Hello,

We sell machines from a catalogue to orchards, small farms and building firms. Their people still move sacks, crates and building blocks by barrow where a tractor can't go. We want a remote-controlled tracked cargo carrier for 1,000 kg, with the operator walking beside it or standing well clear. We expect to sell 300 a year, and the works cost should stay near 5,500 euros.

The bed must take the load of a standard 1,200 x 800 mm pallet, its centre up to 400 mm above the deck. It needs an edge at least 150 mm high all round that withstands a 500 N push, and one end must open for unloading. Sacks are lifted on by hand, so keep the deck below 550 mm. Overall, stay within 1,600 mm long, 1,100 wide and 750 high, and below 400 kg empty, for our customers' gates and trailers.

The ground is soft, rutted and often wet. Mean ground pressure should stay under 60 kPa with a full load, and 120 mm must be clear between the tracks. Fully loaded, it should climb 10 degrees without pauses to cool and a 15 degree ramp for a minute or two, hold still on that ramp with the power off, and turn on the spot between rows. Lightly loaded, it should reach 45 m/min.

It is to be battery driven at 48 V, with 2 kW of rated drive power in all, and charge overnight from our 6 A charger. We need two hours of level travel with a full load per charge. Radio reach is 400 m in the open. There must be a stop on the machine and one in the operator's hand, and it must stop by itself within a second of losing the radio.

It will stand out in the rain and be hosed down. Farm workshops will repair it, so wearing parts must come off with ordinary tools.

Regards,
Product manager

# The design

**A full load that has to turn**

I start with the weight. I allow 345 kg for the machine, so the loaded carrier weighs 1,345 x 9.81 = 13.2 kN. I take rolling resistance on soft ground as 0.07 of that.

A track with 12 sprocket teeth at 60 mm pitch moves 720 mm a turn, an effective radius of 115 mm. On 10 degrees the pull is 13.2 x (0.174 + 0.069) = 3.2 kN, or 183 N m at each sprocket, as a continuous load. On the 15 degree ramp it is 4.31 kN, or 247 N m, for a short time.

Turning on the spot is harder. Five wheels a side, 216 mm apart, stand on average 259 mm from the middle of the track. At a side friction of 0.7 the ground resists with 0.7 x 13.2 x 0.259 = 2.4 kN m. Over tracks 726 mm apart that is 3.3 kN each. With rolling resistance it comes to about 430 N m at each sprocket.

The 2 kW splits naturally into one 1,000 W motor per track, and steering is then a difference in speed. At 3,000 rpm a motor gives 3.18 N m. A worm gearbox would be cheap and compact, but at 80:1 and perhaps 60% efficiency it leaves 153 N m, which fails the 10 degree climb. A two-stage planetary of 80:1 at 85% gives 216 N m rated. At 80 A for ten seconds it gives 623. With the field weakened to 5,000 rpm the sprocket turns at 62.5 rpm, which is 45 m/min.

A spring brake of 4 N m on each motor's tail holds 320 N m at the sprocket. The 15 degree ramp asks for 196. A hand lever frees it, so a dead machine can be towed.

**Keeping the motors off the ground**

The motors lie across the machine in line with the sprockets. If the sprocket ran at ground level, its centre would be 142 mm up and the 170 mm gearbox flange would clear the ground by only 57. I raise the sprocket to 223 mm, which leaves 138. The idler is raised too, and a carrier roller supports the top run.

The belt is 150 mm wide with 864 mm between the end wheels, so the pressure is 13.2 kN / (2 x 0.864 x 0.15 m) = 51 kPa.

Track tension would overload the gearbox's own bearings if its shaft stood out alone, so a 6207 bearing in the outer plate carries the far end. The bearing's flange floats 0.5 mm in its hole and settles on the bearing before its four bolts are tightened, so the two ends don't fight. The sprocket is 15 mm wear plate, laser cut and held to its splined hub by six M10 screws. It can be changed without replacing the hub.

I weigh sprung bogies against fixed axles. At 45 m/min the rubber belt is enough, and bogies would add pivots that fill with mud. Each wheel turns on two sealed 6204 bearings on a fixed 20 mm axle between two 6 mm plates of S355. Its twin treads straddle the belt's guide horns with 2 mm to spare each side. Twenty dishes a machine make 6,000 a year, which pays for a press tool. They are 4 mm S355, because the horns push them sideways in a turn. The wheel axles end level with the belt's edge, and a hexagon socket in the inboard end holds each one while its nuts are tightened. Spanner flats there would reach 6 mm further in and hang at about 102, where 120 must be clear.

The idler's axle slides in slots, 60 mm back to fit the track and 15 mm forward to take up stretch. M12 screws push it and lock nuts hold them.

**A low deck over tall batteries**

Level travel needs 0.07 x 13.2 kN at 0.45 m/s, or 416 W, about 620 W from the battery with the brakes held off. Four 12 V, 45 Ah lead-acid blocks hold 2.16 kWh. If 70% is usable, they last about 2.4 hours. Lithium would save much of their 50 kg, but the mass limit has room and the cost aim does not, so lead-acid wins. At 6 A, 45 Ah take 7.5 hours plus the slow finish, so they charge overnight.

The blocks are 175 mm tall. A flat frame above the tracks, whose tops are at 365, would put the deck near 600 mm. I hang the batteries between the tracks instead, in a sheet steel box 400 mm wide standing on three 50 mm square tubes. The deck comes out at 490. The box floor drops to a well for the batteries and steps up at both ends, which makes room for the motors under one of them.

The bed is a frame of 40 x 30 x 2 tube bolted to a sub-frame of the same tube, with the bearers stacked in pairs. Say a quarter of the payload sits on one pallet corner, 400 mm out, and the support is at 219. That is 2,450 N x 181 mm = 443 N m. A single tube, with a section modulus of about 2,390 mm3, would see 185 MPa at rest, too near the yield of S235 for rough ground. Two share it at 93, or at 128 with the pallet against the edge and its corner 468 mm out. The end bearers lie beyond the box, so short stringers carry them back to its walls.

Inside the railing there are 1,346 x 936 mm, and the far end is a tailgate on two hinges and two spring bolts. A 500 N push at the top rail bends one 30 mm post at about 45 MPa; in mid-span it bends the gate's rail at about 63.

With rails and posts alone, a loose block could slide out through the 150 mm below the top rail and drop on the operator's feet. Sheets 2 mm thick, welded inside the posts, close that gap all round, tailgate included. If a strip only as wide as the gap is high carries the 500 N, it sees 188 MPa; in 1.5 mm sheet it would see 333, beyond the yield of S235. Notches under the top rail take 35 mm straps, and notches at the deck let the rain out.

**Stops, wiring and water**

Battery current runs through a 125 A breaker, a main switch and a contactor to two controllers set to draw 45 A each. The contactor coil and both brakes hang behind one stop relay. Its loop passes through the button on a corner post, the receiver's own stop relay and a watchdog, so none of these stops depends on the processor. The receiver obeys a mushroom button on the hand transmitter.

Each motor has one lead, in an open loop to a keyed plug under the box. The stop button's lead goes down inside its post, through the rails and along a steel channel over the left track. The aerial stands outside the steel box.

The box has a lipped lid on foam tape, a louvred vent for the battery gas and drains in the well. The control board sits on a hatch that drops out from below.

**Making and servicing 300 a year**

Apart from the dishes, I avoid dies made to the size of one part. Plate and sheet are laser cut, tube is sawn, round parts are turned, and weld nuts sit in cut holes. Only the deck goes to a turret press, which embosses its treads one by one. Motors, gearboxes, tracks, bearings and all electrics but the control board are bought.

The chassis is welded and coated first. Then come wheels, sprockets and geared motors, outboard bearings, tracks, electrics and batteries, and last the lid, sub-frame and bed. To change batteries, the workshop unplugs the stop lead, undoes four bolts and hoists bed and sub-frame off together. Then the lid's six screws come out.

**Against the brief**

- Payload, pallet and edge: met, with 128 of 235 MPa in the bearers at rest. There is 68 mm or more round the pallet, and the edge is 180 mm high. Shock on rough ground is to be tested.
- 500 N push: met by calculation for posts, rails and sheets; the posts' welds to the deck are to be tested.
- Size: met, 1,434 mm long over the stop button's guard, 1,000 wide, 670 high, with the deck at 490.
- Mass: met by estimate at 345 kg; it may rise by a tenth and still pass.
- Ground pressure: met, 51 kPa.
- Clearance: met, 157 mm under the motors, the lowest point between the belts; the gearbox flanges, at 138, lie within the belts' width.
- Slopes: met on 10 degrees, 183 of 216 N m. The ramp's 247 needs more than the rated torque, so the motors' heating over two minutes has to be worked out and its duration is to be tested. The brakes hold it, with 320 against 196.
- Stability: with the pallet in the middle and the load's centre 400 mm up, the weight stays about 190 mm inside the end wheel on the ramp, or about 135 with the pallet against the end. A hard stop there is to be tested.
- Turning on the spot: met on the level, 430 of 623 N m, and at 13.5 m/min a half turn takes five of the ten seconds; deep ruts are to be tested.
- 45 m/min, 48 V, 2 kW, overnight charging, both stops and the opening end: met.
- Two hours' travel, radio reach, stopping time and hosing: to be tested.
- Repair with ordinary tools: met for wheels, sprockets and tracks; open for the batteries.
- Cost: not costed; that has to be done against the 5,500 euros before release. Lead-acid batteries, fixed axles and cut plate serve it.

Some weak spots stay open. Turning on a 10 degree slope at a friction of 0.8 takes about 610 of the 623 N m, and only for ten seconds. That is too thin on an assumed friction: the drive needs more peak torque, unless the buyer says that turns on the level are enough. The horns then push hardest on the end wheels' dishes; I estimate 310 MPa beside the weld, close to the steel's yield of 355, and that is to be tested. It recurs as the wheel rolls, so the weld's fatigue life must be worked out first, and may call for thicker dishes. Long climbs steeper than 12 degrees will heat the motors until they are throttled. A new track goes on with very little slack. Battery changes need a hoist, and the buyer is to say if farm workshops have one. Anything stacked higher than the edge still has to be strapped, and one forgotten strap could drop a block on the operator's feet. I have to ask the buyer if straps will do; the height limit leaves 80 mm for a higher edge.

design.py (build123d, millimetres) builds the pieces and their assembly, and ends with product, the parts list, where each made piece names the folder of its shop programs. Its other words: bodies: what moves as one, the first standing still; joins: how the copies of a body hold; joints: a tree, each at 0 in the pose drawn; stops: copies that meet at the end of a range; couples: gears, screws, belts and cables; rolls: how it runs on the floor; cables: drawn only; order: each copy with the way it comes from, and how far; show: about six seconds of the product at work; along: threaded on before the wire is fixed; carries: the load of its use; yearly: how many are made in a year; spec: the ratings, loads, sizes and flows of such a product; drives: what moves each axis; tools: tool points with their payload. Part 1 of 3:

FILE: design.py
"""Remote-controlled tracked cargo carrier for 1,000 kg. X runs from the drive end to the idler end, -Y is its right side."""

import math

from build123d import *
from build123d.topology.shape_core import SkipClean


LENGTH, WIDTH, HEIGHT = 1410, 1000, 670
SIDES = {"right": -1, "left": 1}
CLEARANCE_HOLE = {3: 3.4, 4: 4.5, 5: 5.5, 6: 6.6, 8: 9, 10: 11}
PITCH = {3: 0.5, 4: 0.7, 5: 0.8, 6: 1, 8: 1.25, 10: 1.5, 12: 1.75, 16: 2}
LEAD_IN = 0.5
NUT_SIZE, NUT_HOLE = {5: (9, 4), 6: (10, 5), 8: (14, 6.5), 10: (17, 8)}, {5: 7, 6: 8, 8: 10.5, 10: 12.5}  # weld nuts to DIN 929

# Railing, bed and sub-frame
RAIL, FRAME_W, TUBE_WALL, TUBE_R = 30, 40, 2, 3  # railing tube 30 x 30, frame tube 40 x 30
POST_L = 150
DECK_T = 2.5
DECK_Z = HEIGHT - RAIL - POST_L
BED_Z = DECK_Z - DECK_T - RAIL
SUB_Z = BED_Z - RAIL
POST_X, POST_Y = (LENGTH - RAIL) / 2, (WIDTH - RAIL) / 2
POST_BAYS = 4
SHEET_T, SHEET_LAP, SHEET_DRAIN, STRAP_NOTCH, STRAP_GAP = 2, 12, 8, 40, 12  # sheets that close the railing; they lap over the rails
BEARER_L = WIDTH - 2 * FRAME_W
BEARER_PITCH = 300
BEARER_X = [-(LENGTH - FRAME_W) / 2, *((k - 1.5) * BEARER_PITCH for k in range(4)), (LENGTH - FRAME_W) / 2]
TREAD_PITCH, TREAD_COLUMNS, TREAD_ROWS = 34, 39, 27
TREAD_L, TREAD_W, TREAD_H, TREAD_ANGLE = 28, 3, 1.2, 45
LUG, LUG_T, LUG_R, FRAME_BOLT, FRAME_BOLT_L = 40, 6, 8, 10, 25  # bolting lugs of bed and sub-frame
BED_BOLT_Y, BOX_BOLT_Y = 270, 219
BED_BOLT_X = [BEARER_X[5] - (FRAME_W + LUG) / 2, BEARER_X[3] - (FRAME_W + LUG) / 2]
BOX_BOLT_X = BEARER_X[4] - (FRAME_W + LUG) / 2
STRINGER_L, STRINGER_X = BEARER_X[5] - BEARER_X[4] - FRAME_W, (BEARER_X[4] + BEARER_X[5]) / 2  # they carry the end bearers on the box walls
RAIL_Y = (WIDTH - FRAME_W) / 2

# Tailgate
GATE_GAP = 3
GATE_W = WIDTH - 2 * RAIL - 2 * GATE_GAP
GATE_POST_L = POST_L - RAIL - GATE_GAP
HINGE_Y, HINGE_L, HINGE_LEAF, HINGE_T, HINGE_D, HINGE_PIN = 300, 80, 30, 3, 12, 6
HINGE_AT = (LENGTH / 2 + HINGE_D / 2, 0, DECK_Z + GATE_GAP / 2)
GATE_RANGE = [0, 187.8]
GATE_STOP_L, GATE_STOP_W, GATE_STOP_T, GATE_STOP_Z = 54, 20, 4, 540
LATCH_L, LATCH_W, LATCH_D, LATCH_RISE, LATCH_THROW, LATCH_KNOB_Y, LATCH_PARK = 80, 24, 8, 8, 16, -30, 60

# Stop button in the left far corner post, and the way of its lead down through deck and rails and along the far bearer
STOP_Z, STOP_D, STOP_NUT_D, STOP_DEPTH, STOP_TRAVEL = 600, 16, 20, 18, 4
STOP_PLATE_W, STOP_PLATE_T, STOP_WING_GAP, STOP_WING_H, STOP_SCREW, STOP_GRID, STOP_HOLE = 28, 2, 72, 24, 4, 44, 21
LEAD_HOLE, LEAD_HOLE_AT, GROMMET_L = 10, (BEARER_X[-1], RAIL_Y), 80
GUARD, GUARD_T, GUARD_L, GUARD_HOLE, GUARD_HOLE_X = 30, 2, 230, 16, 16  # channel 30 x 30 x 2

# Rubber track 150 x 60 x 48
TRACK_Y, TRACK_W, TRACK_PITCH, TRACK_LINKS = 363, 150, 60, 48
BELT_T, GRIP_H, GRIP_SUNK = 14, 20, 5
BELT_GIVE = 1  # under a road wheel
GRIP_OUTLINE = [(-22, 11), (0, 11), (4, 26), (24, 42), (26, 66), (9, 66), (7, 52), (-4, 46), (-6, TRACK_W / 2), (-26, TRACK_W / 2), (-22, 40)]
HORN_H, HORN_FOOT, HORN_TIP, HORN_IN, HORN_OUT = 24, 34, 8, 10.5, 20
WINDOW_L, WINDOW_W = 26, 19

# Running gear
WHEEL_D, WHEEL_COUNT, WHEEL_PITCH, FIRST_WHEEL_X = 154, 5, 216, -392
WHEEL_X = [FIRST_WHEEL_X + k * WHEEL_PITCH for k in range(WHEEL_COUNT)]
WHEEL_Z = GRIP_H + BELT_T - BELT_GIVE + WHEEL_D / 2
SPROCKET_X, SPROCKET_Z, SPROCKET_TEETH, SPROCKET_ROOT_D, SPROCKET_T = -514, 223, 12, 216, 15
CORD_DEPTH = SPROCKET_TEETH * TRACK_PITCH / (2 * math.pi) - SPROCKET_ROOT_D / 2
TOP_RUN_Z = SPROCKET_Z + SPROCKET_ROOT_D / 2
IDLER_X, IDLER_D, IDLER_T = 549, 186, 15
IDLER_Z = TOP_RUN_Z - IDLER_D / 2
IDLER_HOLES, IDLER_HOLE_D, IDLER_HOLE_PCD = 6, 36, 120
ROLLER_X, ROLLER_D = WHEEL_X[2], 84
ROLLER_Z = TOP_RUN_Z - ROLLER_D / 2

# Track frames
PLATE_T, PLATE_GAP = 6, 102  # the welding fixture holds the gap at +0.5 / 0, and the axle nuts draw it shut
PLATE_IN, PLATE_OUT = PLATE_GAP / 2, PLATE_GAP / 2 + PLATE_T  # from the track's middle
PLATE_TOP, NOSE_FOOT_X, RAMP_X, RAMP_H = 234, -402, 405, 56
PLATE_END_X, NOTCH_L, NOTCH_H, END_LOW_Z, HEEL = 592, 26, 24, 212, (526, 106)
LOBE_Z, SCALLOP_Z, SCALLOP_R, END_LOBE_R = 78, 112, 120, 50
OUTER_NOSE_R, INNER_NOSE_R = 68, 88
WASH_HOLE_D, WASH_HOLE_Z = 14, 140
COVER_T, COVER_X, SCRAPER_W, SCRAPER_X = 3, -380, 22, 385
CROSS, CROSS_WALL, CROSS_R, CROSS_Z = 50, 3, 5, 193
CROSS_X = [WHEEL_X[0] + WHEEL_PITCH / 2, WHEEL_X[-1] - WHEEL_PITCH / 2]
CROSS_L, MID_CROSS_L = 2 * (TRACK_Y + PLATE_IN), 2 * (TRACK_Y - PLATE_OUT)
TOW_L, TOW_W, TOW_T, TOW_HOLE = 65, 40, 15, 20
CUT_PLAY = 0.4  # of a laser-cut hole round what passes through it

# Wheels and axles, on bearings 6204-2RS
WHEEL_BEARING = dict(bore=20, inner=28.6, outside=47, width=14)
HUB_L, HUB_D, HUB_COLLAR_D, HUB_COLLAR_L, HUB_BORE, HUB_SEAT = 98, 56, 60, 44, 42, 46.98
DISH_T, DISH_H, DISH_R, DISH_EDGE_R, DISH_BORE = 4, 26, 4, 1.5, HUB_D + 0.2
SLEEVE_D, SLEEVE_BORE, SLEEVE_L, SLEEVE_COLLAR_D, SLEEVE_COLLAR_L = 27, 21, 60, 38, 16
SPACER_AT = SLEEVE_L / 2 + WHEEL_BEARING["width"]
SPACER_L, SPACER_D, SPACER_BORE, SPACER_NOSE = PLATE_IN - SPACER_AT, 46.4, 20.1, 1
AXLE_D, AXLE_THREAD, AXLE_END, AXLE_RELIEF_D, AXLE_RELIEF_W = 20, 16, 20, 13, 4  # a wheel axle ends level with the belt's edge
AXLE_KEY, AXLE_KEY_L = 8, 8
AXLE_SEAT, WHEEL_AXLE_L = AXLE_D - 0.02, 2 * PLATE_OUT - 4  # g6: it is pushed through by hand

# Tensioners
COLLAR_D, COLLAR_L = 36, 24
IDLER_AXLE_L = WHEEL_AXLE_L + 2 * COLLAR_L
TENSION_RANGE = [-60, 15]  # right back, the horns of a new track lift over idler, plate end and last road wheel; forward as it stretches
TENSION_SCREW, TENSION_SCREW_L, TENSION_RISE = 12, 110, 16
TENSION_LUG_W, TENSION_LUG_H, TENSION_LUG_T = 36, 30, 20
TENSION_LUG_X = IDLER_X + TENSION_RANGE[0] - COLLAR_D / 2 - 3 - TENSION_LUG_T
TENSION_TURNS = [round(360 * travel / PITCH[TENSION_SCREW]) for travel in (10 - TENSION_SCREW_L, TENSION_RANGE[1])]  # from right out to the slot's end

# Sprocket, hub and outboard bearing 6207-2RS; places along the shaft count outward from the track's middle
TOOTH_H, TOOTH_FOOT, TOOTH_TIP, TOOTH_FLANK_R = 16, 23, 9, 40
SPROCKET_HOLES, SPROCKET_HOLE_D, SPROCKET_HOLE_PCD = 6, 38, 148
SPROCKET_SCREW, SPROCKET_SCREWS, SPROCKET_PCD = 10, 6, 76  # class 10.9 at 65 N m: friction alone carries 1,100 N m
SHAFT_D, SHAFT_FROM, SHAFT_TO, END_SCREW = 35, -40, 40, 12
SPLINES, SPLINE_D, SPLINE_OUT, SPLINE_W = 8, 36, 42, 7  # ISO 14, 8 x 36 x 42, greased: six of the eight flanks bear the peak torque at 45 MPa
SPLINE_TO, SPLINE_RELIEF, SPLINE_PLAY, SPLINE_TIP_PLAY = 12, 3, 0.05, 0.4  # the play comes off the shaft, which slides in by hand
DRIVE_BEARING = dict(bore=35, inner=47, outside=72, width=17)
DRIVE_BEARING_AT = 24
END_WASHER_AT = DRIVE_BEARING_AT + DRIVE_BEARING["width"]
FLANGE_FLOAT, BEARING_FLOAT = 0.5, 2  # across and along the shaft: the flange settles on the bearing, whose outer ring slides in a G7 seat
DRIVE_HUB_D, DRIVE_HUB_END, DRIVE_HUB_FLANGE_D, DRIVE_HUB_FLANGE_T = 54, SPLINE_TO + 2, 100, 12
DRIVE_SPACER_D, DRIVE_SPACER_BORE, DRIVE_SPACER_L = 46, SHAFT_D + 0.1, DRIVE_BEARING_AT - DRIVE_HUB_END
FLANGE_D, FLANGE_T, FLANGE_BOSS_D, FLANGE_BOSS_H, FLANGE_MOUTH = 130, 6, 72, 1.5, 60
FLANGE_CUP_D, FLANGE_CUP_L, FLANGE_SEAT, FLANGE_BOLT, FLANGE_BOLTS, FLANGE_PCD = 84, 35, 72.03, 8, 4, 104
END_WASHER_D, END_WASHER_T, END_WASHER_HOLE, END_WASHER_SINK = 42, 10, 13.5, 27

# Geared motor
GEAR_RATIO, LAST_STAGE_RATIO, GEAR_EFFICIENCY = 80, 8, 0.85
VOLTS, MOTOR_WATTS, PEAK_AMPS = 48, 1000, 80
RATED_RPM, NO_LOAD_RPM, TOP_RPM = 3000, 4000, 5000  # 27, 36 and 45 m/min; above the second the controllers weaken the field
RATED_TORQUE = round(MOTOR_WATTS / (RATED_RPM * math.tau / 60) * GEAR_RATIO * GEAR_EFFICIENCY)  # 216 N m at the sprocket, with 28 A
PEAK_TORQUE = round(PEAK_AMPS * VOLTS / (NO_LOAD_RPM * math.tau / 60) * GEAR_RATIO * GEAR_EFFICIENCY)  # 623 N m, for ten seconds
MOTOR_D, GEAR_FLANGE_D, GEAR_FLANGE_T, GEAR_SPIGOT_D, GEAR_SPIGOT_L = 132, 170, 10, 100, 11
GEAR_SCREW, GEAR_SCREWS, GEAR_PCD = 8, 6, 150
GEAR_END, MOTOR_END, BRAKE_END = -68, -130, -176
RING_GEAR_D, OUTPUT_D, ROTOR_SHAFT_D, ROTOR_D, STATOR_D, STACK_L, STACK_AT = 107, 45, 15, 70, 122, 30, -96
FIRST_SUN_D, LAST_SUN_D = 12, 15
BRAKE_D, BRAKE_L, BRAKE_PCD, BRAKE_DISC_D, BRAKE_HUB_D = 87, 36, 72, 62, 24  # spring brake of 4 N m, 20 W
RELEASE_D, RELEASE_L = 12, 52
OUTLET_AT, OUTLET_L, OUTLET_W, OUTLET_R, OUTLET_TURN = -156, 22, 38, 84, 120  # turned from the top to behind the motor
MOTOR_LEAD_D, GLAND_L = 15, 30

# Carrier roller, on bearings 6001-2RS
ROLLER_BEARING = dict(bore=12, inner=17.1, outside=28, width=8)
ROLLER_L, ROLLER_WAIST_D, ROLLER_WAIST_L, ROLLER_BORE, ROLLER_SEAT = 94, 32, 46, 20, 27.92
BRACKET_T, BRACKET_W, BRACKET_FOOT_L, BRACKET_FOOT_W, BRACKET_SCREW, BRACKET_GRID = 4, 40, 100, 84, 6, (76, 64)
ROLLER_AXLE_L, ROLLER_AXLE_D, ROLLER_JOURNAL, ROLLER_THREAD_L, ROLLER_DRILL_L = 2 * (PLATE_OUT - BRACKET_T), 15, 11.98, 12, 17
ROLLER_SPACER_D, ROLLER_SPACER_BORE, ROLLER_SPACER_L = 17, 12.5, (ROLLER_AXLE_L - ROLLER_L) / 2

# Central box
BOX_L, BOX_W, BOX_T, BOX_FLANGE, PANEL_FLANGE = 1280, 400, 3, 50, 20
RIM_L, RIM_W = BOX_L + 2 * PANEL_FLANGE, BOX_W + 2 * BOX_FLANGE
LID_T, LID_H, LID_L, LID_W, LID_SCREW, LID_SCREW_X = 2.5, 15, RIM_L + 4, RIM_W + 4, 5, [-BEARER_PITCH, 0, BEARER_PITCH]
SEAL_W, SEAL_T, SEAL_INSET, SEAT_W, SEAT_T = 12, 6, 2, 30, 4  # the seats carry lid and sub-frame, and set the seal's squeeze
LID_Z = SUB_Z - LID_T
BOX_Z, SHELF_Z, BOX_TOP = CROSS_Z + CROSS / 2, 325, LID_Z - SEAT_T
WELL_X, WELL_SLOPE = 390, 60
SHELF_X = WELL_X + (SHELF_Z - BOX_Z) / math.tan(math.radians(WELL_SLOPE))
FLOOR_LINE = [(-BOX_L / 2 + BOX_T, SHELF_Z - BOX_Z), (-SHELF_X, SHELF_Z - BOX_Z), (-WELL_X, 0), (WELL_X, 0), (SHELF_X, SHELF_Z - BOX_Z), (BOX_L / 2 - BOX_T, SHELF_Z - BOX_Z)]
WELL_TOP, SHELF_TOP = BOX_Z + BOX_T, SHELF_Z + BOX_T
DRAIN_D, DRAINS = 8, [(x, y) for x in (-350, 320) for y in (-90, 90)]
PANEL_H = BOX_TOP - SHELF_Z

# Battery: four blocks of 12 V 45 Ah
BLOCK_W, BLOCK_L, BLOCK_H, BLOCKS, PACK_X = 121, 223, 175, 4, WHEEL_X[2]
BLOCK_X = [PACK_X + (k - (BLOCKS - 1) / 2) * BLOCK_W for k in range(BLOCKS)]
POLE_Y, POLE_H, POLE_SCREW = 90, 6, 6
CRADLE_T, CRADLE_H, CRADLE_L, CRADLE_W = 2, 28, BLOCKS * BLOCK_W + 5, BLOCK_L + 3  # length and width inside, for blocks 1 over size
MAT_T, MAT_SQUEEZE, MAT_L, MAT_W = 6, 2, CRADLE_L - 6, CRADLE_W - 6
BLOCK_Z = WELL_TOP + CRADLE_T + MAT_T - MAT_SQUEEZE
BAR_T, BAR_W, BAR_H, BAR_GRID, BAR_BOLT, BAR_BOLT_L = 3, 50, 18, CRADLE_L + 35, 8, 200
BAR_L, BAR_Z = BAR_GRID + 30, BLOCK_Z + BLOCK_H
BAR_TUBE_D, BAR_TUBE_WALL, BAR_TUBE_L = 16, 3, BAR_Z - WELL_TOP

# Switch and gauge on the drive-end panel, as (y, z)
SWITCH_AT, SWITCH_W, SWITCH_BASE_H, SWITCH_BODY_D, SWITCH_DEPTH, SWITCH_GRID, SWITCH_POLE = (-144, 362), 58, 18, 42, 48, 46, 13
GAUGE_AT, GAUGE_FACE, GAUGE_BODY, GAUGE_GRID = (-76, 372), (70, 40, 5), (46, 28, 20), 59

# Main breaker, small fuses, sockets, vent and aerial on the far panel, as (y, z)
BREAKER_AT, BREAKER_FACE, BREAKER_BODY, BREAKER_GRID, BREAKER_POLE = (100, 372), (48, 74, 10), (34, 46, 30), 60, 13
CHARGE_FUSE_AT, CONTROL_FUSE_AT, HOLDER_D, HOLDER_DEPTH = (45, 395), (-163, 392), 12, 35
SOCKET_AT, SOCKET_D = (5, 385), 20
STOP_SOCKET_AT, STOP_SOCKET_D = (175, 395), 12
VENT_AT, VENT_FACE, VENT_OPENING, VENT_GRID, VENT_SLOT, VENT_PITCH, VENT_SLOTS = (-85, 372), (84, 70, 14), 56, 70, (52, 5), 10, 5
AERIAL_AT, AERIAL_D = (161, 340), 6.35

# Electrics in the box, as (x, y), with the spacing of their screws
CASE_SCREW, CASE_FOOT = 5, 3
CONTROLLER_X, CONTROLLER_Y, CONTROLLER_SIZE, CONTROLLER_GRID = 170, 157, (170, 70, 46), (184, 54)
CONTACTOR_AT, CONTACTOR_GRID, CONTACTOR_POLE, CONTACTOR_H = (520, -150), 66, 13, 61
CONVERTER_AT, CONVERTER_GRID = (525, -55), 88
RECEIVER_AT, RECEIVER_GRID = (530, 150), 74
BOARD_AT, BOARD_L, BOARD_W, BOARD_T, BOARD_GRID, BOARD_HOLE = (535, 50), 110, 90, 1.6, (100, 80), 3.2
HATCH_OPENING, HATCH_SIZE, HATCH_GRID, GASKET_T, GASKET_SQUEEZE = (BOARD_L + 6, BOARD_W + 6), (140, 132), (110, 114), 2, 0.3
HATCH_Z = SHELF_Z - GASKET_T + GASKET_SQUEEZE - BOX_T
STANDOFF_D, STANDOFF_H = 4.2, 16
BOARD_PLUGS = {"supply": (-36, -37), "stop": (-18, -37), "right brake": (0, -37), "left brake": (18, -37), "contactor": (36, -37),
               "right controller": (-34, 38), "left controller": (-12, 38), "receiver": (8, 38), "battery sense": (22, 38), "charger": (32, 38), "radio stop": (45, 27)}
MOTOR_SOCKET_AT, MOTOR_SOCKET_D, MOTOR_SOCKET_DEPTH, MOTOR_PLUG_L = (-505, 40), 25, 18, 68
CABLE_LUG_L, CABLE_LUG_T, CABLE_LUG_AXIS, CAP_D, CAP_H = 28, 2, 5, 20, 6
RING_D, RING_T, RING_BARREL_D, RING_BARREL_L, RING_SLEEVE_AT, RING_SLEEVE_D, RING_SLEEVE_L = 11.6, 0.75, 3.3, 4.8, 11, 4.3, 10  # crimp ring terminal M6 for 1.5 mm2

ON_BASE = (Align.CENTER, Align.CENTER, Align.MIN)
UNDER_TOP = (Align.CENTER, Align.CENTER, Align.MAX)


def grid(centre, dx, dy=0):
    """The two or four points of a screw pattern."""
    return [(centre[0] + a * dx / 2, centre[1] + b * dy / 2) for a in (-1, 1) for b in ((-1, 1) if dy else (0,))]


def circle_points(pcd, count, start=0):
    return [(pcd / 2 * math.cos(a), pcd / 2 * math.sin(a)) for a in (math.radians(start + 360 * k / count) for k in range(count))]


CONTROLLER_SCREWS = [p for side in SIDES.values() for p in grid((CONTROLLER_X, side * CONTROLLER_Y), *CONTROLLER_GRID)]
SHELF_SCREWS = [*grid(CONTACTOR_AT, CONTACTOR_GRID), *grid(CONVERTER_AT, CONVERTER_GRID), *grid(RECEIVER_AT, RECEIVER_GRID)]
CASE_SCREWS = [*((*p, WELL_TOP) for p in CONTROLLER_SCREWS), *((*p, SHELF_TOP) for p in SHELF_SCREWS)]
BAR_BOLTS, BOARD_SCREWS, HATCH_SCREWS = grid((PACK_X, 0), BAR_GRID), grid(BOARD_AT, *BOARD_GRID), grid(BOARD_AT, *HATCH_GRID)
MOTOR_SOCKETS = [(MOTOR_SOCKET_AT[0], side * MOTOR_SOCKET_AT[1]) for side in SIDES.values()]
FLOOR_HOLES = [(MOTOR_SOCKET_D + CUT_PLAY, MOTOR_SOCKETS), (DRAIN_D, DRAINS), (NUT_HOLE[CASE_SCREW], CONTROLLER_SCREWS + SHELF_SCREWS + HATCH_SCREWS), (NUT_HOLE[BAR_BOLT], BAR_BOLTS)]
BOX_BOLTS, LID_SCREWS = grid((0, 0), 2 * BOX_BOLT_X, 2 * BOX_BOLT_Y), [(x, side * BOX_BOLT_Y) for side in SIDES.values() for x in LID_SCREW_X]
FLANGE_HOLES = [(NUT_HOLE[FRAME_BOLT], [-BOX_BOLT_X, BOX_BOLT_X]), (CLEARANCE_HOLE[6], LID_SCREW_X)]


# ---------------------------------------------------------------- shapes that several pieces share

def turned(profile):
    """A round piece from its half section, as (radius, z)."""
    with BuildPart() as part:
        with BuildSketch(Plane.XZ):
            Polygon(*profile, align=None)
        revolve(axis=Axis.Z)
    return part.part


def both_ends(half):
    """A half section and its mirror image about z = 0."""
    return [*half, *((r, -z) for r, z in reversed(half))]


def ring(outside, bore, width, edge=0.0):
    with BuildPart() as part:
        with BuildSketch():
            Circle(outside / 2)
            Circle(bore / 2, mode=Mode.SUBTRACT)
        extrude(amount=width)
        if edge:
            chamfer(part.edges().filter_by(GeomType.CIRCLE), edge)
    return part.part


def tube(w, h, wall, r, length):
    """A sawn length of hollow section along X, about its middle."""
    with BuildPart() as part:
        with BuildSketch(Plane.YZ):
            RectangleRounded(w, h, r)
            RectangleRounded(w - 2 * wall, h - 2 * wall, r - wall, mode=Mode.SUBTRACT)
        extrude(amount=length / 2, both=True)
    return part.part


def corner(sketch, point):
    return sketch.vertices().sort_by_distance((*point, 0))[0]


def bent_section(line, t):
    """The section of a sheet that lies to the left of the line, bent with an inside radius of one thickness."""
    ways = [(Vector(b) - Vector(a)).normalized() for a, b in zip(line, line[1:])]
    lefts = [Vector(-w.Y, w.X) for w in ways]
    mitres = [lefts[0], *((a + b) / (1 + a.dot(b)) for a, b in zip(lefts, lefts[1:])), lefts[-1]]
    back = [(x + t * m.X, y + t * m.Y) for (x, y), m in zip(line, mitres)]
    with BuildSketch() as section:
        Polygon(*line, *reversed(back), align=None)
        for k in range(1, len(line) - 1):
            inside, outside = (back[k], line[k]) if ways[k - 1].cross(ways[k]).Z > 0 else (line[k], back[k])
            fillet(corner(section, inside), t)
            fillet(corner(section, outside), 2 * t)
    return section.sketch


def touch_angle(a, ra, b, rb):
    """Going anticlockwise from circle a to circle b: the direction of the outward normal of their common tangent."""
    return math.atan2(b[1] - a[1], b[0] - a[0]) - math.acos((ra - rb) / math.dist(a, b))


def polar(centre, r, angle):
    return (centre[0] + r * math.cos(angle), centre[1] + r * math.sin(angle))


# ---------------------------------------------------------------- track frames

def plate_outline(nose_r):
    nose, foot = (SPROCKET_X, SPROCKET_Z), (NOSE_FOOT_X, PLATE_TOP)
    lobes = [(x, LOBE_Z) for x in WHEEL_X]
    scallops = [(x + WHEEL_PITCH / 2, SCALLOP_Z) for x in WHEEL_X[:-1]]
    high = PLATE_TOP + RAMP_H
    tail = [(PLATE_END_X, END_LOW_Z), (PLATE_END_X, high - NOTCH_H), (PLATE_END_X - NOTCH_L, high - NOTCH_H), (PLATE_END_X - NOTCH_L, high), (RAMP_X + RAMP_H, high), (RAMP_X, PLATE_TOP), foot]
    with BuildSketch() as outline:
        Polygon(polar(nose, nose_r, touch_angle(nose, nose_r, lobes[0], 0)), *sorted(lobes + scallops), HEEL, *tail, polar(nose, nose_r, touch_angle(foot, 0, nose, nose_r)), nose, align=None)
        fillet([corner(outline, p) for p in lobes[1:-1] + scallops], SCALLOP_R)
        fillet([corner(outline, p) for p in (lobes[0], lobes[-1], HEEL)], END_LOBE_R)
        fillet([corner(outline, p) for p in tail], PLATE_T)
        with Locations(nose):
            Circle(nose_r)
        with Locations(*[(x, WHEEL_Z) for x in WHEEL_X]):
            Circle((AXLE_D + CUT_PLAY) / 2, mode=Mode.SUBTRACT)
        with Locations((IDLER_X + sum(TENSION_RANGE) / 2, IDLER_Z)):  # the slot's ends stop the idler
            SlotOverall(TENSION_RANGE[1] - TENSION_RANGE[0] + AXLE_D, AXLE_D + CUT_PLAY, mode=Mode.SUBTRACT)
    return outline.sketch


def make_outer_plate():
    with BuildPart() as plate:
        extrude(plate_outline(OUTER_NOSE_R), PLATE_T, dir=(0, 0, 1))
        with Locations((SPROCKET_X, SPROCKET_Z)):
            Hole(FLANGE_CUP_D / 2 + FLANGE_FLOAT)
            with PolarLocations(FLANGE_PCD / 2, FLANGE_BOLTS):
                Hole(NUT_HOLE[FLANGE_BOLT] / 2)
        with Locations(*[(x + WHEEL_PITCH / 2, WASH_HOLE_Z) for x in WHEEL_X[:-1]]):
            Hole(WASH_HOLE_D / 2)
    return plate.part


def make_inner_plate():
    with BuildPart() as plate:
        extrude(plate_outline(INNER_NOSE_R), PLATE_T, dir=(0, 0, 1))
        with Locations((SPROCKET_X, SPROCKET_Z)):
            Hole((GEAR_SPIGOT_D + CUT_PLAY) / 2)
            with PolarLocations(GEAR_PCD / 2, GEAR_SCREWS):
                Hole(NUT_HOLE[GEAR_SCREW] / 2)
        with BuildSketch(), Locations(*[(x, CROSS_Z + CUT_PLAY) for x in CROSS_X]):  # the tubes rest on the lower edges
            RectangleRounded(CROSS + 2 * CUT_PLAY, CROSS + 2 * CUT_PLAY, CROSS_R)
        extrude(amount=PLATE_T, mode=Mode.SUBTRACT)
    return plate.part


COVER_LINE = [(RAMP_X + RAMP_H - COVER_T, RAMP_H - COVER_T), (RAMP_X, 0), (COVER_X, 0)]


def make_frame_cover():
    """Closes the top of a track frame; the fork at its end scrapes the idler."""
    with BuildPart() as cover:
        with BuildSketch(Plane.XZ):
            add(bent_section(COVER_LINE, COVER_T))
        extrude(amount=PLATE_GAP / 2, both=True)
        with BuildSketch():
            with Locations((SCRAPER_X + RAMP_H, 0)):
                SlotOverall(2 * RAMP_H, SCRAPER_W)
            with Locations((SCRAPER_X + 2 * RAMP_H, 0)):
                Rectangle(2 * RAMP_H, SCRAPER_W)
        extrude(amount=2 * RAMP_H, both=True, mode=Mode.SUBTRACT)
        with Locations(*grid((ROLLER_X, 0), *BRACKET_GRID)):
            Hole(NUT_HOLE[BRACKET_SCREW] / 2)
    return cover.part


def make_cross_member():
    return tube(CROSS, CROSS, CROSS_WALL, CROSS_R, CROSS_L)


def make_middle_cross_member():
    return tube(CROSS, CROSS, CROSS_WALL, CROSS_R, MID_CROSS_L)


def make_tow_lug():
    """Its edge at x = 0 is welded to the far cross member."""
    with BuildPart() as lug:
        with BuildSketch():
            Rectangle(TOW_L - TOW_W / 2, TOW_W, align=(Align.MIN, Align.CENTER))
            with Locations((TOW_L - TOW_W / 2, 0)):
                Circle(TOW_W / 2)
                Circle(TOW_HOLE / 2, mode=Mode.SUBTRACT)
        extrude(amount=TOW_T)
    return lug.part


def tension_lug_blank():
    with BuildSketch() as blank:
        with Locations((0, TENSION_LUG_H / 2 - TENSION_RISE)):
            Rectangle(TENSION_LUG_W, TENSION_LUG_H)
        fillet(blank.vertices().group_by(Axis.Y)[-1], LUG_R)
    return blank.sketch


def make_tension_lug():
    with BuildPart() as lug:
        extrude(tension_lug_blank(), TENSION_LUG_T)
        Hole(TENSION_SCREW / 2)
    return lug.part


def make_idler_collar():
    """The tension screw pushes on it, and the axle nut clamps it to the plate."""
    return ring(COLLAR_D, SLEEVE_BORE, COLLAR_L, LEAD_IN)


# ---------------------------------------------------------------- wheels

def make_wheel_hub():
    end, seat = HUB_L / 2, SLEEVE_L / 2
    return turned(both_ends([(HUB_COLLAR_D / 2, HUB_COLLAR_L / 2), (HUB_D / 2, HUB_COLLAR_L / 2), (HUB_D / 2, end - LEAD_IN), (HUB_D / 2 - LEAD_IN, end),
                             (HUB_SEAT / 2 + LEAD_IN, end), (HUB_SEAT / 2, end - LEAD_IN), (HUB_SEAT / 2, seat), (HUB_BORE / 2, seat)]))


def make_wheel_dish():
    with BuildPart() as dish:
        Cylinder(WHEEL_D / 2, DISH_H, align=ON_BASE)
        fillet(dish.edges().filter_by(GeomType.CIRCLE).sort_by(Axis.Z)[0], DISH_R + DISH_T)
        with Locations((0, 0, DISH_T)):
            Cylinder(WHEEL_D / 2 - DISH_T, DISH_H, align=ON_BASE, mode=Mode.SUBTRACT)
        fillet(dish.edges().filter_by(GeomType.CIRCLE).filter_by_position(Axis.Z, DISH_T - 0.1, DISH_T + 0.1), DISH_R)
        fillet(dish.faces().sort_by(Axis.Z)[-1].outer_wire().edges(), DISH_EDGE_R)
        Hole(DISH_BORE / 2)
    return dish.part


def make_idler_disc():
    with BuildPart() as disc:
        with BuildSketch():
            Circle(IDLER_D / 2)
            Circle((HUB_COLLAR_D + CUT_PLAY) / 2, mode=Mode.SUBTRACT)
            with PolarLocations(IDLER_HOLE_PCD / 2, IDLER_HOLES):
                Circle(IDLER_HOLE_D / 2, mode=Mode.SUBTRACT)
        extrude(amount=IDLER_T)
    return disc.part


def axle(plain):
    """A fixed axle, plain over that length, with a relieved M16 thread at each end and a hexagon socket in the inboard one."""
    shoulder, tip, r, root = plain / 2, plain / 2 + AXLE_END, AXLE_THREAD / 2, AXLE_RELIEF_D / 2
    with BuildPart() as part:
        add(turned(both_ends([(AXLE_SEAT / 2, shoulder - LEAD_IN), (AXLE_SEAT / 2 - LEAD_IN, shoulder), (root, shoulder), (root, shoulder + AXLE_RELIEF_W), (r, shoulder + AXLE_RELIEF_W),
                              (r, tip - (r - root)), (root, tip), (0, tip)])))
        with BuildSketch(Plane.XY.offset(-tip)):
            RegularPolygon(AXLE_KEY / 2, 6, major_radius=False)
        extrude(amount=AXLE_KEY_L, mode=Mode.SUBTRACT)
    return part.part


def make_wheel_axle():
    return axle(WHEEL_AXLE_L)


def make_idler_axle():
    return axle(IDLER_AXLE_L)


def make_bearing_sleeve():
    """Its collar keeps it near the middle of the hub until the axle comes."""
    end, step, r, bore = SLEEVE_L / 2, SLEEVE_COLLAR_L / 2, SLEEVE_D / 2, SLEEVE_BORE / 2
    return turned(both_ends([(SLEEVE_COLLAR_D / 2, step - LEAD_IN), (SLEEVE_COLLAR_D / 2 - LEAD_IN, step), (r, step), (r, end - LEAD_IN), (r - LEAD_IN, end), (bore + LEAD_IN, end), (bore, end - LEAD_IN)]))


def make_axle_spacer():
    """Its nose bears on the inner ring. The axle centres it, so that its rim stands clear of the hub's mouth all round and keeps mud off the bearing's seal."""
    r, nose, bore = SPACER_D / 2, SLEEVE_D / 2, SPACER_BORE / 2
    return turned([(bore + LEAD_IN, 0), (nose, 0), (nose, SPACER_NOSE), (r - LEAD_IN, SPACER_NOSE), (r, SPACER_NOSE + LEAD_IN), (r, SPACER_L - 1), (r - 1, SPACER_L),
                   (bore + LEAD_IN, SPACER_L), (bore, SPACER_L - LEAD_IN), (bore, LEAD_IN)])


def make_carrier_roller():
    end, seat = ROLLER_L / 2, ROLLER_L / 2 - ROLLER_BEARING["width"]
    return turned(both_ends([(ROLLER_WAIST_D / 2, ROLLER_WAIST_L / 2), (ROLLER_D / 2, ROLLER_WAIST_L / 2), (ROLLER_D / 2, end - 2), (ROLLER_D / 2 - 2, end),
                             (ROLLER_SEAT / 2 + LEAD_IN, end), (ROLLER_SEAT / 2, end - LEAD_IN), (ROLLER_SEAT / 2, seat), (ROLLER_BORE / 2, seat)]))


def make_roller_axle():
    end, shoulder = ROLLER_AXLE_L / 2, ROLLER_L / 2 - ROLLER_BEARING["width"]
    core = (BRACKET_SCREW - PITCH[BRACKET_SCREW]) / 2
    return turned(both_ends([(ROLLER_AXLE_D / 2, shoulder), (ROLLER_JOURNAL / 2, shoulder), (ROLLER_JOURNAL / 2, end - LEAD_IN), (ROLLER_JOURNAL / 2 - LEAD_IN, end),
                             (BRACKET_SCREW / 2, end), (BRACKET_SCREW / 2, end - ROLLER_THREAD_L), (core, end - ROLLER_THREAD_L), (core, end - ROLLER_DRILL_L), (0, end - ROLLER_DRILL_L - 0.6 * core)]))


def make_roller_spacer():
    return ring(ROLLER_SPACER_D, ROLLER_SPACER_BORE, ROLLER_SPACER_L, LEAD_IN)


BRACKET_RISE = ROLLER_Z - PLATE_TOP
BRACKET_TOP = BRACKET_RISE + BRACKET_W / 2
BRACKET_LINE = [(-PLATE_OUT, BRACKET_TOP), (-PLATE_OUT, 0), (PLATE_OUT, 0), (PLATE_OUT, BRACKET_TOP)]


def make_roller_bracket():
    with BuildPart() as bracket:
        with BuildSketch(Plane.YZ):
            add(bent_section(BRACKET_LINE, BRACKET_T))
        extrude(amount=BRACKET_W, both=True)
        with BuildSketch(Plane.XZ):
            SlotOverall(2 * BRACKET_TOP, BRACKET_W, rotation=90)
        extrude(amount=2 * PLATE_OUT, both=True, mode=Mode.INTERSECT)
        with BuildSketch():
            RectangleRounded(BRACKET_FOOT_L, BRACKET_FOOT_W, LUG_R)
        extrude(amount=BRACKET_T)
        with GridLocations(*BRACKET_GRID, 2, 2):
            Hole(CLEARANCE_HOLE[BRACKET_SCREW] / 2)
        with Locations(Plane.XZ), Locations((0, BRACKET_RISE)):
            Hole(CLEARANCE_HOLE[BRACKET_SCREW] / 2)
    return bracket.part


# ---------------------------------------------------------------- sprocket and its shaft

def make_sprocket():
    foot = math.sqrt((SPROCKET_ROOT_D / 2) ** 2 - (TOOTH_FOOT / 2) ** 2)
    tip = SPROCKET_ROOT_D / 2 + TOOTH_H
    with BuildSketch() as tooth:
        with BuildLine():
            RadiusArc((foot, -TOOTH_FOOT / 2), (tip, -TOOTH_TIP / 2), -TOOTH_FLANK_R)
            Line((tip, -TOOTH_TIP / 2), (tip, TOOTH_TIP / 2))
            RadiusArc((tip, TOOTH_TIP / 2), (foot, TOOTH_FOOT / 2), -TOOTH_FLANK_R)
            Line((foot, TOOTH_FOOT / 2), (foot, -TOOTH_FOOT / 2))
        make_face()
    with BuildPart() as sprocket:
        with BuildSketch() as outline:
            Circle(SPROCKET_ROOT_D / 2)
            with PolarLocations(0, SPROCKET_TEETH):
                add(tooth.sketch)
            fillet(outline.vertices(), 2)
            Circle((DRIVE_HUB_D + CUT_PLAY) / 2, mode=Mode.SUBTRACT)
            with PolarLocations(SPROCKET_HOLE_PCD / 2, SPROCKET_HOLES, 30):
                Circle(SPROCKET_HOLE_D / 2, mode=Mode.SUBTRACT)
        extrude(amount=SPROCKET_T)
        with PolarLocations(SPROCKET_PCD / 2, SPROCKET_SCREWS):
            Hole(CLEARANCE_HOLE[SPROCKET_SCREW] / 2)
    return sprocket.part


DRIVE_HUB_FACE = -SPROCKET_T / 2
DRIVE_HUB_BACK = DRIVE_HUB_FACE - DRIVE_HUB_FLANGE_T


def spline_section(minor, major, width):
    with BuildSketch() as section:
        with PolarLocations(major / 2, SPLINES):
            Rectangle(major / 2, width)
        Circle(major / 2, mode=Mode.INTERSECT)
        Circle(minor / 2)
    return section.sketch


def make_sprocket_hub():
    bore, r, flange, edge = SPLINE_D / 2, DRIVE_HUB_D / 2, DRIVE_HUB_FLANGE_D / 2, 2 * LEAD_IN
    with BuildPart() as hub:
        add(turned([(bore + edge, SHAFT_FROM), (r - edge, SHAFT_FROM), (r, SHAFT_FROM + edge), (r, DRIVE_HUB_BACK), (flange - edge, DRIVE_HUB_BACK), (flange, DRIVE_HUB_BACK + edge),
                    (flange, DRIVE_HUB_FACE - edge), (flange - edge, DRIVE_HUB_FACE), (r, DRIVE_HUB_FACE), (r, DRIVE_HUB_END - edge), (r - edge, DRIVE_HUB_END),
                    (bore + edge, DRIVE_HUB_END), (bore, DRIVE_HUB_END - edge), (bore, SHAFT_FROM + edge)]))
        extrude(spline_section(SPLINE_D - edge, SPLINE_OUT, SPLINE_W), -SHAFT_FROM, both=True, mode=Mode.SUBTRACT)
        with PolarLocations(SPROCKET_PCD / 2, SPROCKET_SCREWS):
            Hole(SPROCKET_SCREW / 2)
    return hub.part


def make_drive_spacer():
    """Lies on the plain end of the shaft, between the hub and the outboard bearing's inner ring."""
    return ring(DRIVE_SPACER_D, DRIVE_SPACER_BORE, DRIVE_SPACER_L, LEAD_IN)


FLANGE_LIP = END_WASHER_AT + BEARING_FLOAT - PLATE_OUT


def make_bearing_flange():
    """z = 0 lies on the outer plate."""
    seat, cup, r, mouth, top = FLANGE_SEAT / 2, FLANGE_CUP_D / 2, FLANGE_D / 2, FLANGE_MOUTH / 2, FLANGE_T + FLANGE_BOSS_H
    with BuildPart() as flange:
        add(turned([(seat + LEAD_IN, -FLANGE_CUP_L), (cup - 1, -FLANGE_CUP_L), (cup, 1 - FLANGE_CUP_L), (cup, 0), (r, 0), (r, FLANGE_T - 1), (r - 1, FLANGE_T), (FLANGE_BOSS_D / 2, FLANGE_T),
                    (FLANGE_BOSS_D / 2, top), (mouth + LEAD_IN, top), (mouth, top - LEAD_IN), (mouth, FLANGE_LIP), (seat, FLANGE_LIP), (seat, LEAD_IN - FLANGE_CUP_L)]))
        with PolarLocations(FLANGE_PCD / 2, FLANGE_BOLTS):
            Hole(CLEARANCE_HOLE[FLANGE_BOLT] / 2)
    return flange.part


def make_end_washer():
    with BuildPart() as washer:
        Cylinder(END_WASHER_D / 2, END_WASHER_T, align=UNDER_TOP)
        chamfer(washer.edges().filter_by(GeomType.CIRCLE).sort_by(Axis.Z)[-1], 1)
        CounterSinkHole(END_WASHER_HOLE / 2, END_WASHER_SINK / 2, counter_sink_angle=90)
    return washer.part


# ---------------------------------------------------------------- rubber track (bought)

TRACK_WHEELS = [((SPROCKET_X, SPROCKET_Z), SPROCKET_ROOT_D / 2), *(((x, WHEEL_Z), WHEEL_D / 2 - BELT_GIVE) for x in (WHEEL_X[0], WHEEL_X[-1])), ((IDLER_X, IDLER_Z), IDLER_D / 2)]


def track_wraps():
    """Each corner wheel as centre, radius, and the angles at which the track meets and leaves it."""
    leaves = [touch_angle(*a, *b) for a, b in zip(TRACK_WHEELS, TRACK_WHEELS[1:] + TRACK_WHEELS[:1])]
    return [(centre, r, leaves[k - 1], leaves[k - 1] + (leaves[k] - leaves[k - 1]) % math.tau) for k, (centre, r) in enumerate(TRACK_WHEELS)]


def track_outline(offset):
    wraps = track_wraps()
    with BuildSketch() as outline:
        with BuildLine():
            for (centre, r, meets, leaves), (after, after_r, _, _) in zip(wraps, wraps[1:] + wraps[:1]):
                ThreePointArc(*(polar(centre, r + offset, a) for a in (meets, (meets + leaves) / 2, leaves)))
                Line(polar(centre, r + offset, leaves), polar(after, after_r + offset, leaves))
        make_face()
    return outline.sketch


def track_places(phase):
    """One place a link on the belt's inner face, evenly spaced along the cords: X along the track, Y across it, Z outward."""
    wraps, runs = track_wraps(), []
    for (centre, r, meets, leaves), (after, after_r, _, _) in zip(wraps, wraps[1:] + wraps[:1]):
        runs.append(((r + CORD_DEPTH) * (leaves - meets), centre, r, meets, True))
        runs.append((math.dist(polar(centre, r, leaves), polar(after, after_r, leaves)), centre, r, leaves, False))
    for k in range(TRACK_LINKS):
        along = (k + phase) * sum(run[0] for run in runs) / TRACK_LINKS
        for length, centre, r, angle, curved in runs:
            if along <= length:
                break
            along -= length
        angle += along / (r + CORD_DEPTH) if curved else 0
        point = polar(polar(centre, r, angle), 0 if curved else along, angle + math.pi / 2)
        yield Location(Plane(point, x_dir=(-math.sin(angle), math.cos(angle), 0), z_dir=(math.cos(angle), math.sin(angle), 0)))


def make_track():
    """Its steel cords and cores are left out"""
    with BuildPart() as grip:
        with BuildSketch(Plane.XY.offset(BELT_T - GRIP_SUNK)):
            Polygon(*GRIP_OUTLINE, align=None)
        extrude(amount=GRIP_H + GRIP_SUNK + 1, taper=8)
    with BuildPart() as horns:
        with BuildSketch(Plane.XZ.offset(HORN_IN)):
            Polygon((-HORN_FOOT / 2, GRIP_SUNK), (-HORN_TIP / 2, -HORN_H), (HORN_TIP / 2, -HORN_H), (HORN_FOOT / 2, GRIP_SUNK), align=None)
        extrude(amount=HORN_OUT - HORN_IN)
        mirror(about=Plane.XZ)
    with BuildPart() as track:
        with BuildSketch():
            add(track_outline(BELT_T))
            add(track_outline(0), mode=Mode.SUBTRACT)
        extrude(amount=TRACK_W / 2, both=True)
        with Locations(*track_places(0)):
            Box(WINDOW_L, WINDOW_W, 3 * BELT_T, mode=Mode.SUBTRACT)
        other_grip = mirror(grip.part, Plane.XZ, mode=Mode.PRIVATE)
        add([place * shape for phase, shape in ((0.25, grip.part), (0.5, horns.part), (0.75, other_grip)) for place in track_places(phase)])
        extrude(track_outline(BELT_T + GRIP_H), TRACK_W, both=True, mode=Mode.INTERSECT)
    return track.part


# ---------------------------------------------------------------- geared motor (bought as one unit), along +Z to the sprocket

def make_gear_case():
    r = MOTOR_D / 2
    with BuildPart() as case:
        add(turned([(31, GEAR_SPIGOT_L), (GEAR_SPIGOT_D / 2 - 1, GEAR_SPIGOT_L), (GEAR_SPIGOT_D / 2, GEAR_SPIGOT_L - 1), (GEAR_SPIGOT_D / 2, 0), (GEAR_FLANGE_D / 2, 0), (GEAR_FLANGE_D / 2, -GEAR_FLANGE_T),
                    (r, -GEAR_FLANGE_T), (r, GEAR_END + 1), (r - 1, GEAR_END), (RING_GEAR_D / 2, GEAR_END), (RING_GEAR_D / 2, -20), (34, -20), (34, 4), (31, 4)]))
        with PolarLocations(GEAR_PCD / 2, GEAR_SCREWS):
            Hole(CLEARANCE_HOLE[GEAR_SCREW] / 2)
    return case.part


def make_output_bearing():
    return ring(68, OUTPUT_D + 0.06, 11, 0.6)


def make_output_seal():
    """45 x 62 x 7, with its lip as moulded, before the shaft spreads it."""
    r = OUTPUT_D / 2
    return turned([(31, 0), (31, 7), (r + 0.5, 7), (r - 1.2, 2), (r + 0.5, 0), (r + 2.5, 0), (r + 2.5, 5), (29, 5), (29, 0)])


def planets(sun_d, width):
    """Three wheels between a sun and the ring gear, under z = 0."""
    with BuildPart() as wheels:
        with PolarLocations((RING_GEAR_D + sun_d) / 4, 3):
            Cylinder((RING_GEAR_D - sun_d) / 4 - 0.5, width, align=UNDER_TOP)
    return wheels.part


def make_output_shaft():
    """With the second stage's carrier and planets; the gear teeth are left out"""
    shoulder, spline_end, tip, top = SHAFT_FROM + PLATE_OUT, SPLINE_TO + PLATE_OUT, SHAFT_TO + PLATE_OUT, (SPLINE_OUT - SPLINE_TIP_PLAY) / 2
    with BuildPart() as spline:
        with BuildSketch(Plane.XY.offset(shoulder + SPLINE_RELIEF)):
            add(spline_section(SPLINE_D - SPLINE_PLAY, 2 * top, SPLINE_W - SPLINE_PLAY))
        extrude(amount=spline_end - shoulder - SPLINE_RELIEF)
        add(turned([(0, shoulder), (top + 1, shoulder), (top + 1, spline_end - 2.5), (top - 1.5, spline_end), (0, spline_end)]), mode=Mode.INTERSECT)  # lead-in
    with BuildPart() as shaft:
        add(turned([(0, -30), (50, -30), (50, -22), (26, -22), (26, -20.1), (OUTPUT_D / 2, -20.1), (OUTPUT_D / 2, shoulder), (SHAFT_D / 2, shoulder), (SHAFT_D / 2, tip - 1), (SHAFT_D / 2 - 1, tip),
                    (END_SCREW / 2, tip), (END_SCREW / 2, tip - 28), (0, tip - 28)]))
        add(spline.part)
        with Locations((0, 0, -30)):
            add(planets(LAST_SUN_D, 18))
    return shaft.part

def make_first_stage():
    """The first stage's planets and carrier, with the second stage's sun; the teeth are left out"""
    with BuildPart() as stage:
        add(turned([(0, -54), (48, -54), (48, -49), (LAST_SUN_D / 2, -49), (LAST_SUN_D / 2, -30.5), (0, -30.5)]))
        with Locations((0, 0, -54)):
            add(planets(FIRST_SUN_D, 12))
    return stage.part


def make_motor_housing():
    r, bore = MOTOR_D / 2, STATOR_D / 2
    with BuildPart() as housing:
        add(turned([(16, GEAR_END), (r - 1, GEAR_END), (r, GEAR_END - 1), (r, MOTOR_END + 1), (r - 1, MOTOR_END), (16, MOTOR_END), (16, MOTOR_END + 9), (20, MOTOR_END + 9), (20, MOTOR_END + 6),
                    (bore, MOTOR_END + 6), (bore, GEAR_END - 5), (20, GEAR_END - 5), (20, GEAR_END - 9), (16, GEAR_END - 9)]))
        with Locations((0, 0, MOTOR_END + 10)):  # the seam of the end shield
            add(ring(MOTOR_D + 2, MOTOR_D - 2, 1.5), mode=Mode.SUBTRACT)
    return housing.part


def make_motor_bearing():
    return ring(32, ROTOR_SHAFT_D + 0.06, 9, 0.3)


def make_motor_stator():
    with BuildPart() as stator:
        with BuildSketch(Plane.XY.offset(STACK_AT)):
            Circle(STATOR_D / 2)
            Circle(ROTOR_D / 2 + 0.7, mode=Mode.SUBTRACT)
        extrude(amount=STACK_L / 2, both=True)
        with Locations((0, 0, STACK_AT)), PolarLocations(46, 12):  # twelve coils
            Box(16, 17, STACK_L + 12)
    return stator.part


def make_hall_board():
    with BuildPart() as board:
        add(ring(70, 42, 1.6))
        with Locations((0, 0, 1.6)), PolarLocations(30, 3, 60, 90):
            Box(3, 4, 9, align=ON_BASE)
    return board.part


def make_motor_rotor():
    """Shaft with the first sun, and the core with its magnets."""
    r, front, back = ROTOR_SHAFT_D / 2, STACK_AT + STACK_L / 2, STACK_AT - STACK_L / 2
    return turned([(0, -54.5), (FIRST_SUN_D / 2, -54.5), (FIRST_SUN_D / 2, GEAR_END + 1), (r, GEAR_END + 1), (r, GEAR_END - 9.1), (10, GEAR_END - 9.1), (10, front), (ROTOR_D / 2, front),
                   (ROTOR_D / 2, back), (10, back), (10, MOTOR_END + 9.1), (r, MOTOR_END + 9.1), (r, MOTOR_END - 21), (0, MOTOR_END - 21)])


def make_brake_disc():
    bore, hub, r = ROTOR_SHAFT_D / 2, BRAKE_HUB_D / 2, BRAKE_DISC_D / 2
    return turned([(bore, -0.5), (hub, -0.5), (hub, -0.1), (r, -0.1), (r, -6), (hub, -6), (hub, -18), (bore, -18)])


def make_brake_magnet():
    """Coil body and sprung armature plate, on three spacer sleeves."""
    bore, r = BRAKE_HUB_D / 2 + 2, BRAKE_D / 2
    with BuildPart() as magnet:
        add(turned([(bore, -6.1), (r, -6.1), (r, -11), (r - 2, -11), (r - 2, -11.5), (r, -11.5), (r, 3 - BRAKE_L), (r - 3, -BRAKE_L), (bore, -BRAKE_L)]))
        with PolarLocations(BRAKE_PCD / 2, 3, 30):
            Cylinder(4, 7, align=UNDER_TOP)
    return magnet.part


def make_brake_cover():
    r, depth = MOTOR_D / 2 - 1, MOTOR_END - BRAKE_END
    with BuildPart() as cover:
        Cylinder(r, depth, align=UNDER_TOP)
        fillet(cover.edges().filter_by(GeomType.CIRCLE).sort_by(Axis.Z)[0], 14)
        with BuildSketch(Plane.XY.offset(OUTLET_AT - MOTOR_END)), Locations((0, OUTLET_R / 2)):  # the pad for the lead's gland
            SlotCenterToCenter(OUTLET_R, OUTLET_W, rotation=90)
        extrude(amount=OUTLET_L)
        with BuildSketch(Plane.XZ) as room:
            Rectangle(r - 2, depth - 2, align=(Align.MIN, Align.MAX))
            fillet(corner(room, (r - 2, 2 - depth)), 12)
        revolve(axis=Axis.Z, mode=Mode.SUBTRACT)
        with BuildSketch(Plane.XY.offset(OUTLET_AT - MOTOR_END + 3)), Locations((0, OUTLET_R / 2)):
            SlotCenterToCenter(OUTLET_R, OUTLET_W - 6, rotation=90)
        extrude(amount=OUTLET_L - 6, mode=Mode.SUBTRACT)
        with Locations((0, OUTLET_R, OUTLET_AT - MOTOR_END)):
            Cylinder(MOTOR_LEAD_D / 2 + 1, 8, mode=Mode.SUBTRACT)
        with Locations((0, 0, -depth)):
            Cylinder(RELEASE_D / 2 + 0.05, 8, mode=Mode.SUBTRACT)
    return cover.part


def make_cable_gland():
    """Seals the motor's lead; z = 0 lies on the pad, and the dome is along +Z."""
    with BuildPart() as gland:
        add(turned([(0, 0), (14, 0), (14, GLAND_L - 6), (10, GLAND_L), (0, GLAND_L)]))
        for z, h in ((0, 7), (9, 12)):
            with Locations((0, 0, z)):
                add(hexagon(30, h))
        Hole(MOTOR_LEAD_D / 2 + 0.1)
    return gland.part


def make_brake_lever():
    """A quarter turn frees the brake and opens a switch that stops the controller; z = 0 lies on the cover. Cam, switch and spindle seal are left out"""
    r = RELEASE_D / 2
    with BuildPart() as lever:
        add(turned([(0, -6), (10, -6), (10, -2.1), (r, -2.1), (r, 0.1), (12, 0.1), (12, 12), (10, 14), (0, 14)]))
        with BuildSketch(Plane.XY.offset(5)), Locations((0, RELEASE_L / 2)):
            SlotCenterToCenter(RELEASE_L, 12, rotation=90)
        extrude(amount=8)
    return lever.part


# ---------------------------------------------------------------- central box

def make_box_floor():
    with BuildPart() as floor:
        with BuildSketch(Plane.XZ):
            add(bent_section(FLOOR_LINE, BOX_T))
        extrude(amount=BOX_W / 2 - BOX_T, both=True)
        for d, points in FLOOR_HOLES:
            with Locations(*points):
                Hole(d / 2)
        with BuildSketch(), Locations(BOARD_AT):
            RectangleRounded(*HATCH_OPENING, BOX_T)
        extrude(amount=SHELF_TOP - BOX_Z, mode=Mode.SUBTRACT)
    return floor.part


WALL_H = BOX_TOP - BOX_Z
WALL_LINE = [(-BOX_FLANGE, WALL_H - BOX_T), (0, WALL_H - BOX_T), (0, 0)]


def make_box_wall():
    """y = 0 is its outer face; the top flange points to -Y, and its ends butt on the flanges of the end panels."""
    with BuildPart() as wall:
        with BuildSketch(Plane.YZ):
            add(bent_section(WALL_LINE, BOX_T))
        extrude(amount=BOX_L, both=True)
        with BuildSketch(Plane.XZ):
            Polygon(*FLOOR_LINE, (FLOOR_LINE[-1][0], WALL_H + 1), (FLOOR_LINE[0][0], WALL_H + 1), align=None)
        extrude(amount=BOX_W, both=True, mode=Mode.INTERSECT)
        with Locations((0, -BOX_FLANGE, WALL_H)):
            Box(BOX_L + 2 * BOX_T, BOX_FLANGE - BOX_T, BOX_T, align=(Align.CENTER, Align.MIN, Align.MAX))
        for d, places in FLANGE_HOLES:
            with Locations(*[(x, BOX_W / 2 - BOX_BOLT_Y) for x in places]):
                Hole(d / 2)
    return wall.part


def make_lid_seat():
    """A flat bar on a wall's flange, tapped for the lid's screws."""
    with BuildPart() as seat:
        Box(BOX_L, SEAT_W, SEAT_T)
        with GridLocations(2 * BOX_BOLT_X, 0, 2, 1):
            Hole(NUT_HOLE[FRAME_BOLT] / 2)
        with Locations(*[(x, 0) for x in LID_SCREW_X]):
            Hole(LID_SCREW / 2)
    return seat.part


def on_panel(at, end=1):
    """A place (y, z) of the machine on the far (end 1) or the drive-end panel, each drawn as seen from outside."""
    return (end * at[0], at[1] - SHELF_Z)


PANEL_LINE = [(0, 0), (PANEL_H, 0), (PANEL_H, BOX_T + PANEL_FLANGE)]


def end_panel(openings):
    """z = 0 is its inner face; its top flange points outward and is as wide as the box's rim."""
    with BuildPart() as panel:
        with BuildSketch(Plane.YZ):
            add(bent_section(PANEL_LINE, BOX_T))
        extrude(amount=BOX_W / 2, both=True)
        with Locations((0, PANEL_H, 2 * BOX_T)):
            Box(RIM_W, BOX_T, PANEL_FLANGE - BOX_T, align=(Align.CENTER, Align.MAX, Align.MIN))
        extrude(openings, BOX_T, dir=(0, 0, 1), mode=Mode.SUBTRACT)
    return panel.part


def drive_panel_openings():
    with BuildSketch() as openings:
        with Locations(on_panel(SWITCH_AT, -1)):
            Circle(SWITCH_BODY_D / 2 + 0.5)
            with GridLocations(SWITCH_GRID, SWITCH_GRID, 2, 2):
                Circle(CLEARANCE_HOLE[4] / 2)
        with Locations(on_panel(GAUGE_AT, -1)):
            RectangleRounded(GAUGE_BODY[0] + 1, GAUGE_BODY[1] + 1, 1)
            with GridLocations(GAUGE_GRID, 0, 2, 1):
                Circle(CLEARANCE_HOLE[3] / 2)
    return openings.sketch


def far_panel_openings():
    with BuildSketch() as openings:
        for at, d in ((STOP_SOCKET_AT, STOP_SOCKET_D), (SOCKET_AT, SOCKET_D), (AERIAL_AT, AERIAL_D), (CHARGE_FUSE_AT, HOLDER_D), (CONTROL_FUSE_AT, HOLDER_D)):
            with Locations(on_panel(at)):
                Circle(d / 2 + 0.15)
        with Locations(on_panel(BREAKER_AT)):
            RectangleRounded(BREAKER_BODY[0] + 1, BREAKER_BODY[1] + 1, 1)
            with GridLocations(0, BREAKER_GRID, 1, 2):
                Circle(CLEARANCE_HOLE[CASE_SCREW] / 2)
        with Locations(on_panel(VENT_AT)):
            RectangleRounded(VENT_OPENING, VENT_OPENING, BOX_T)
            with GridLocations(VENT_GRID, 0, 2, 1):
                Circle(CLEARANCE_HOLE[CASE_SCREW] / 2)
    return openings.sketch


def make_drive_panel():
    return end_panel(drive_panel_openings())


def make_far_panel():
    return end_panel(far_panel_openings())


LIP_RELIEF = 5  # each lip of a tray stops this far short of the next


def tray_line(span, t, h):
    out = span / 2 + t
    return [(-out, h), (-out, 0), (out, 0), (out, h)]


def tray(length, width, t, h):
    """A sheet with four lips bent up; length and width are inside them."""
    with BuildPart() as part:
        for plane, span, lip in ((Plane.XZ, length, width), (Plane.YZ, width, length)):
            with BuildSketch(plane):
                add(bent_section(tray_line(span, t, h), t))
            extrude(amount=lip / 2 - LIP_RELIEF, both=True)
    return part.part


LID_HOLES = [(NUT_HOLE[FRAME_BOLT], BOX_BOLTS), (CLEARANCE_HOLE[6], LID_SCREWS)]
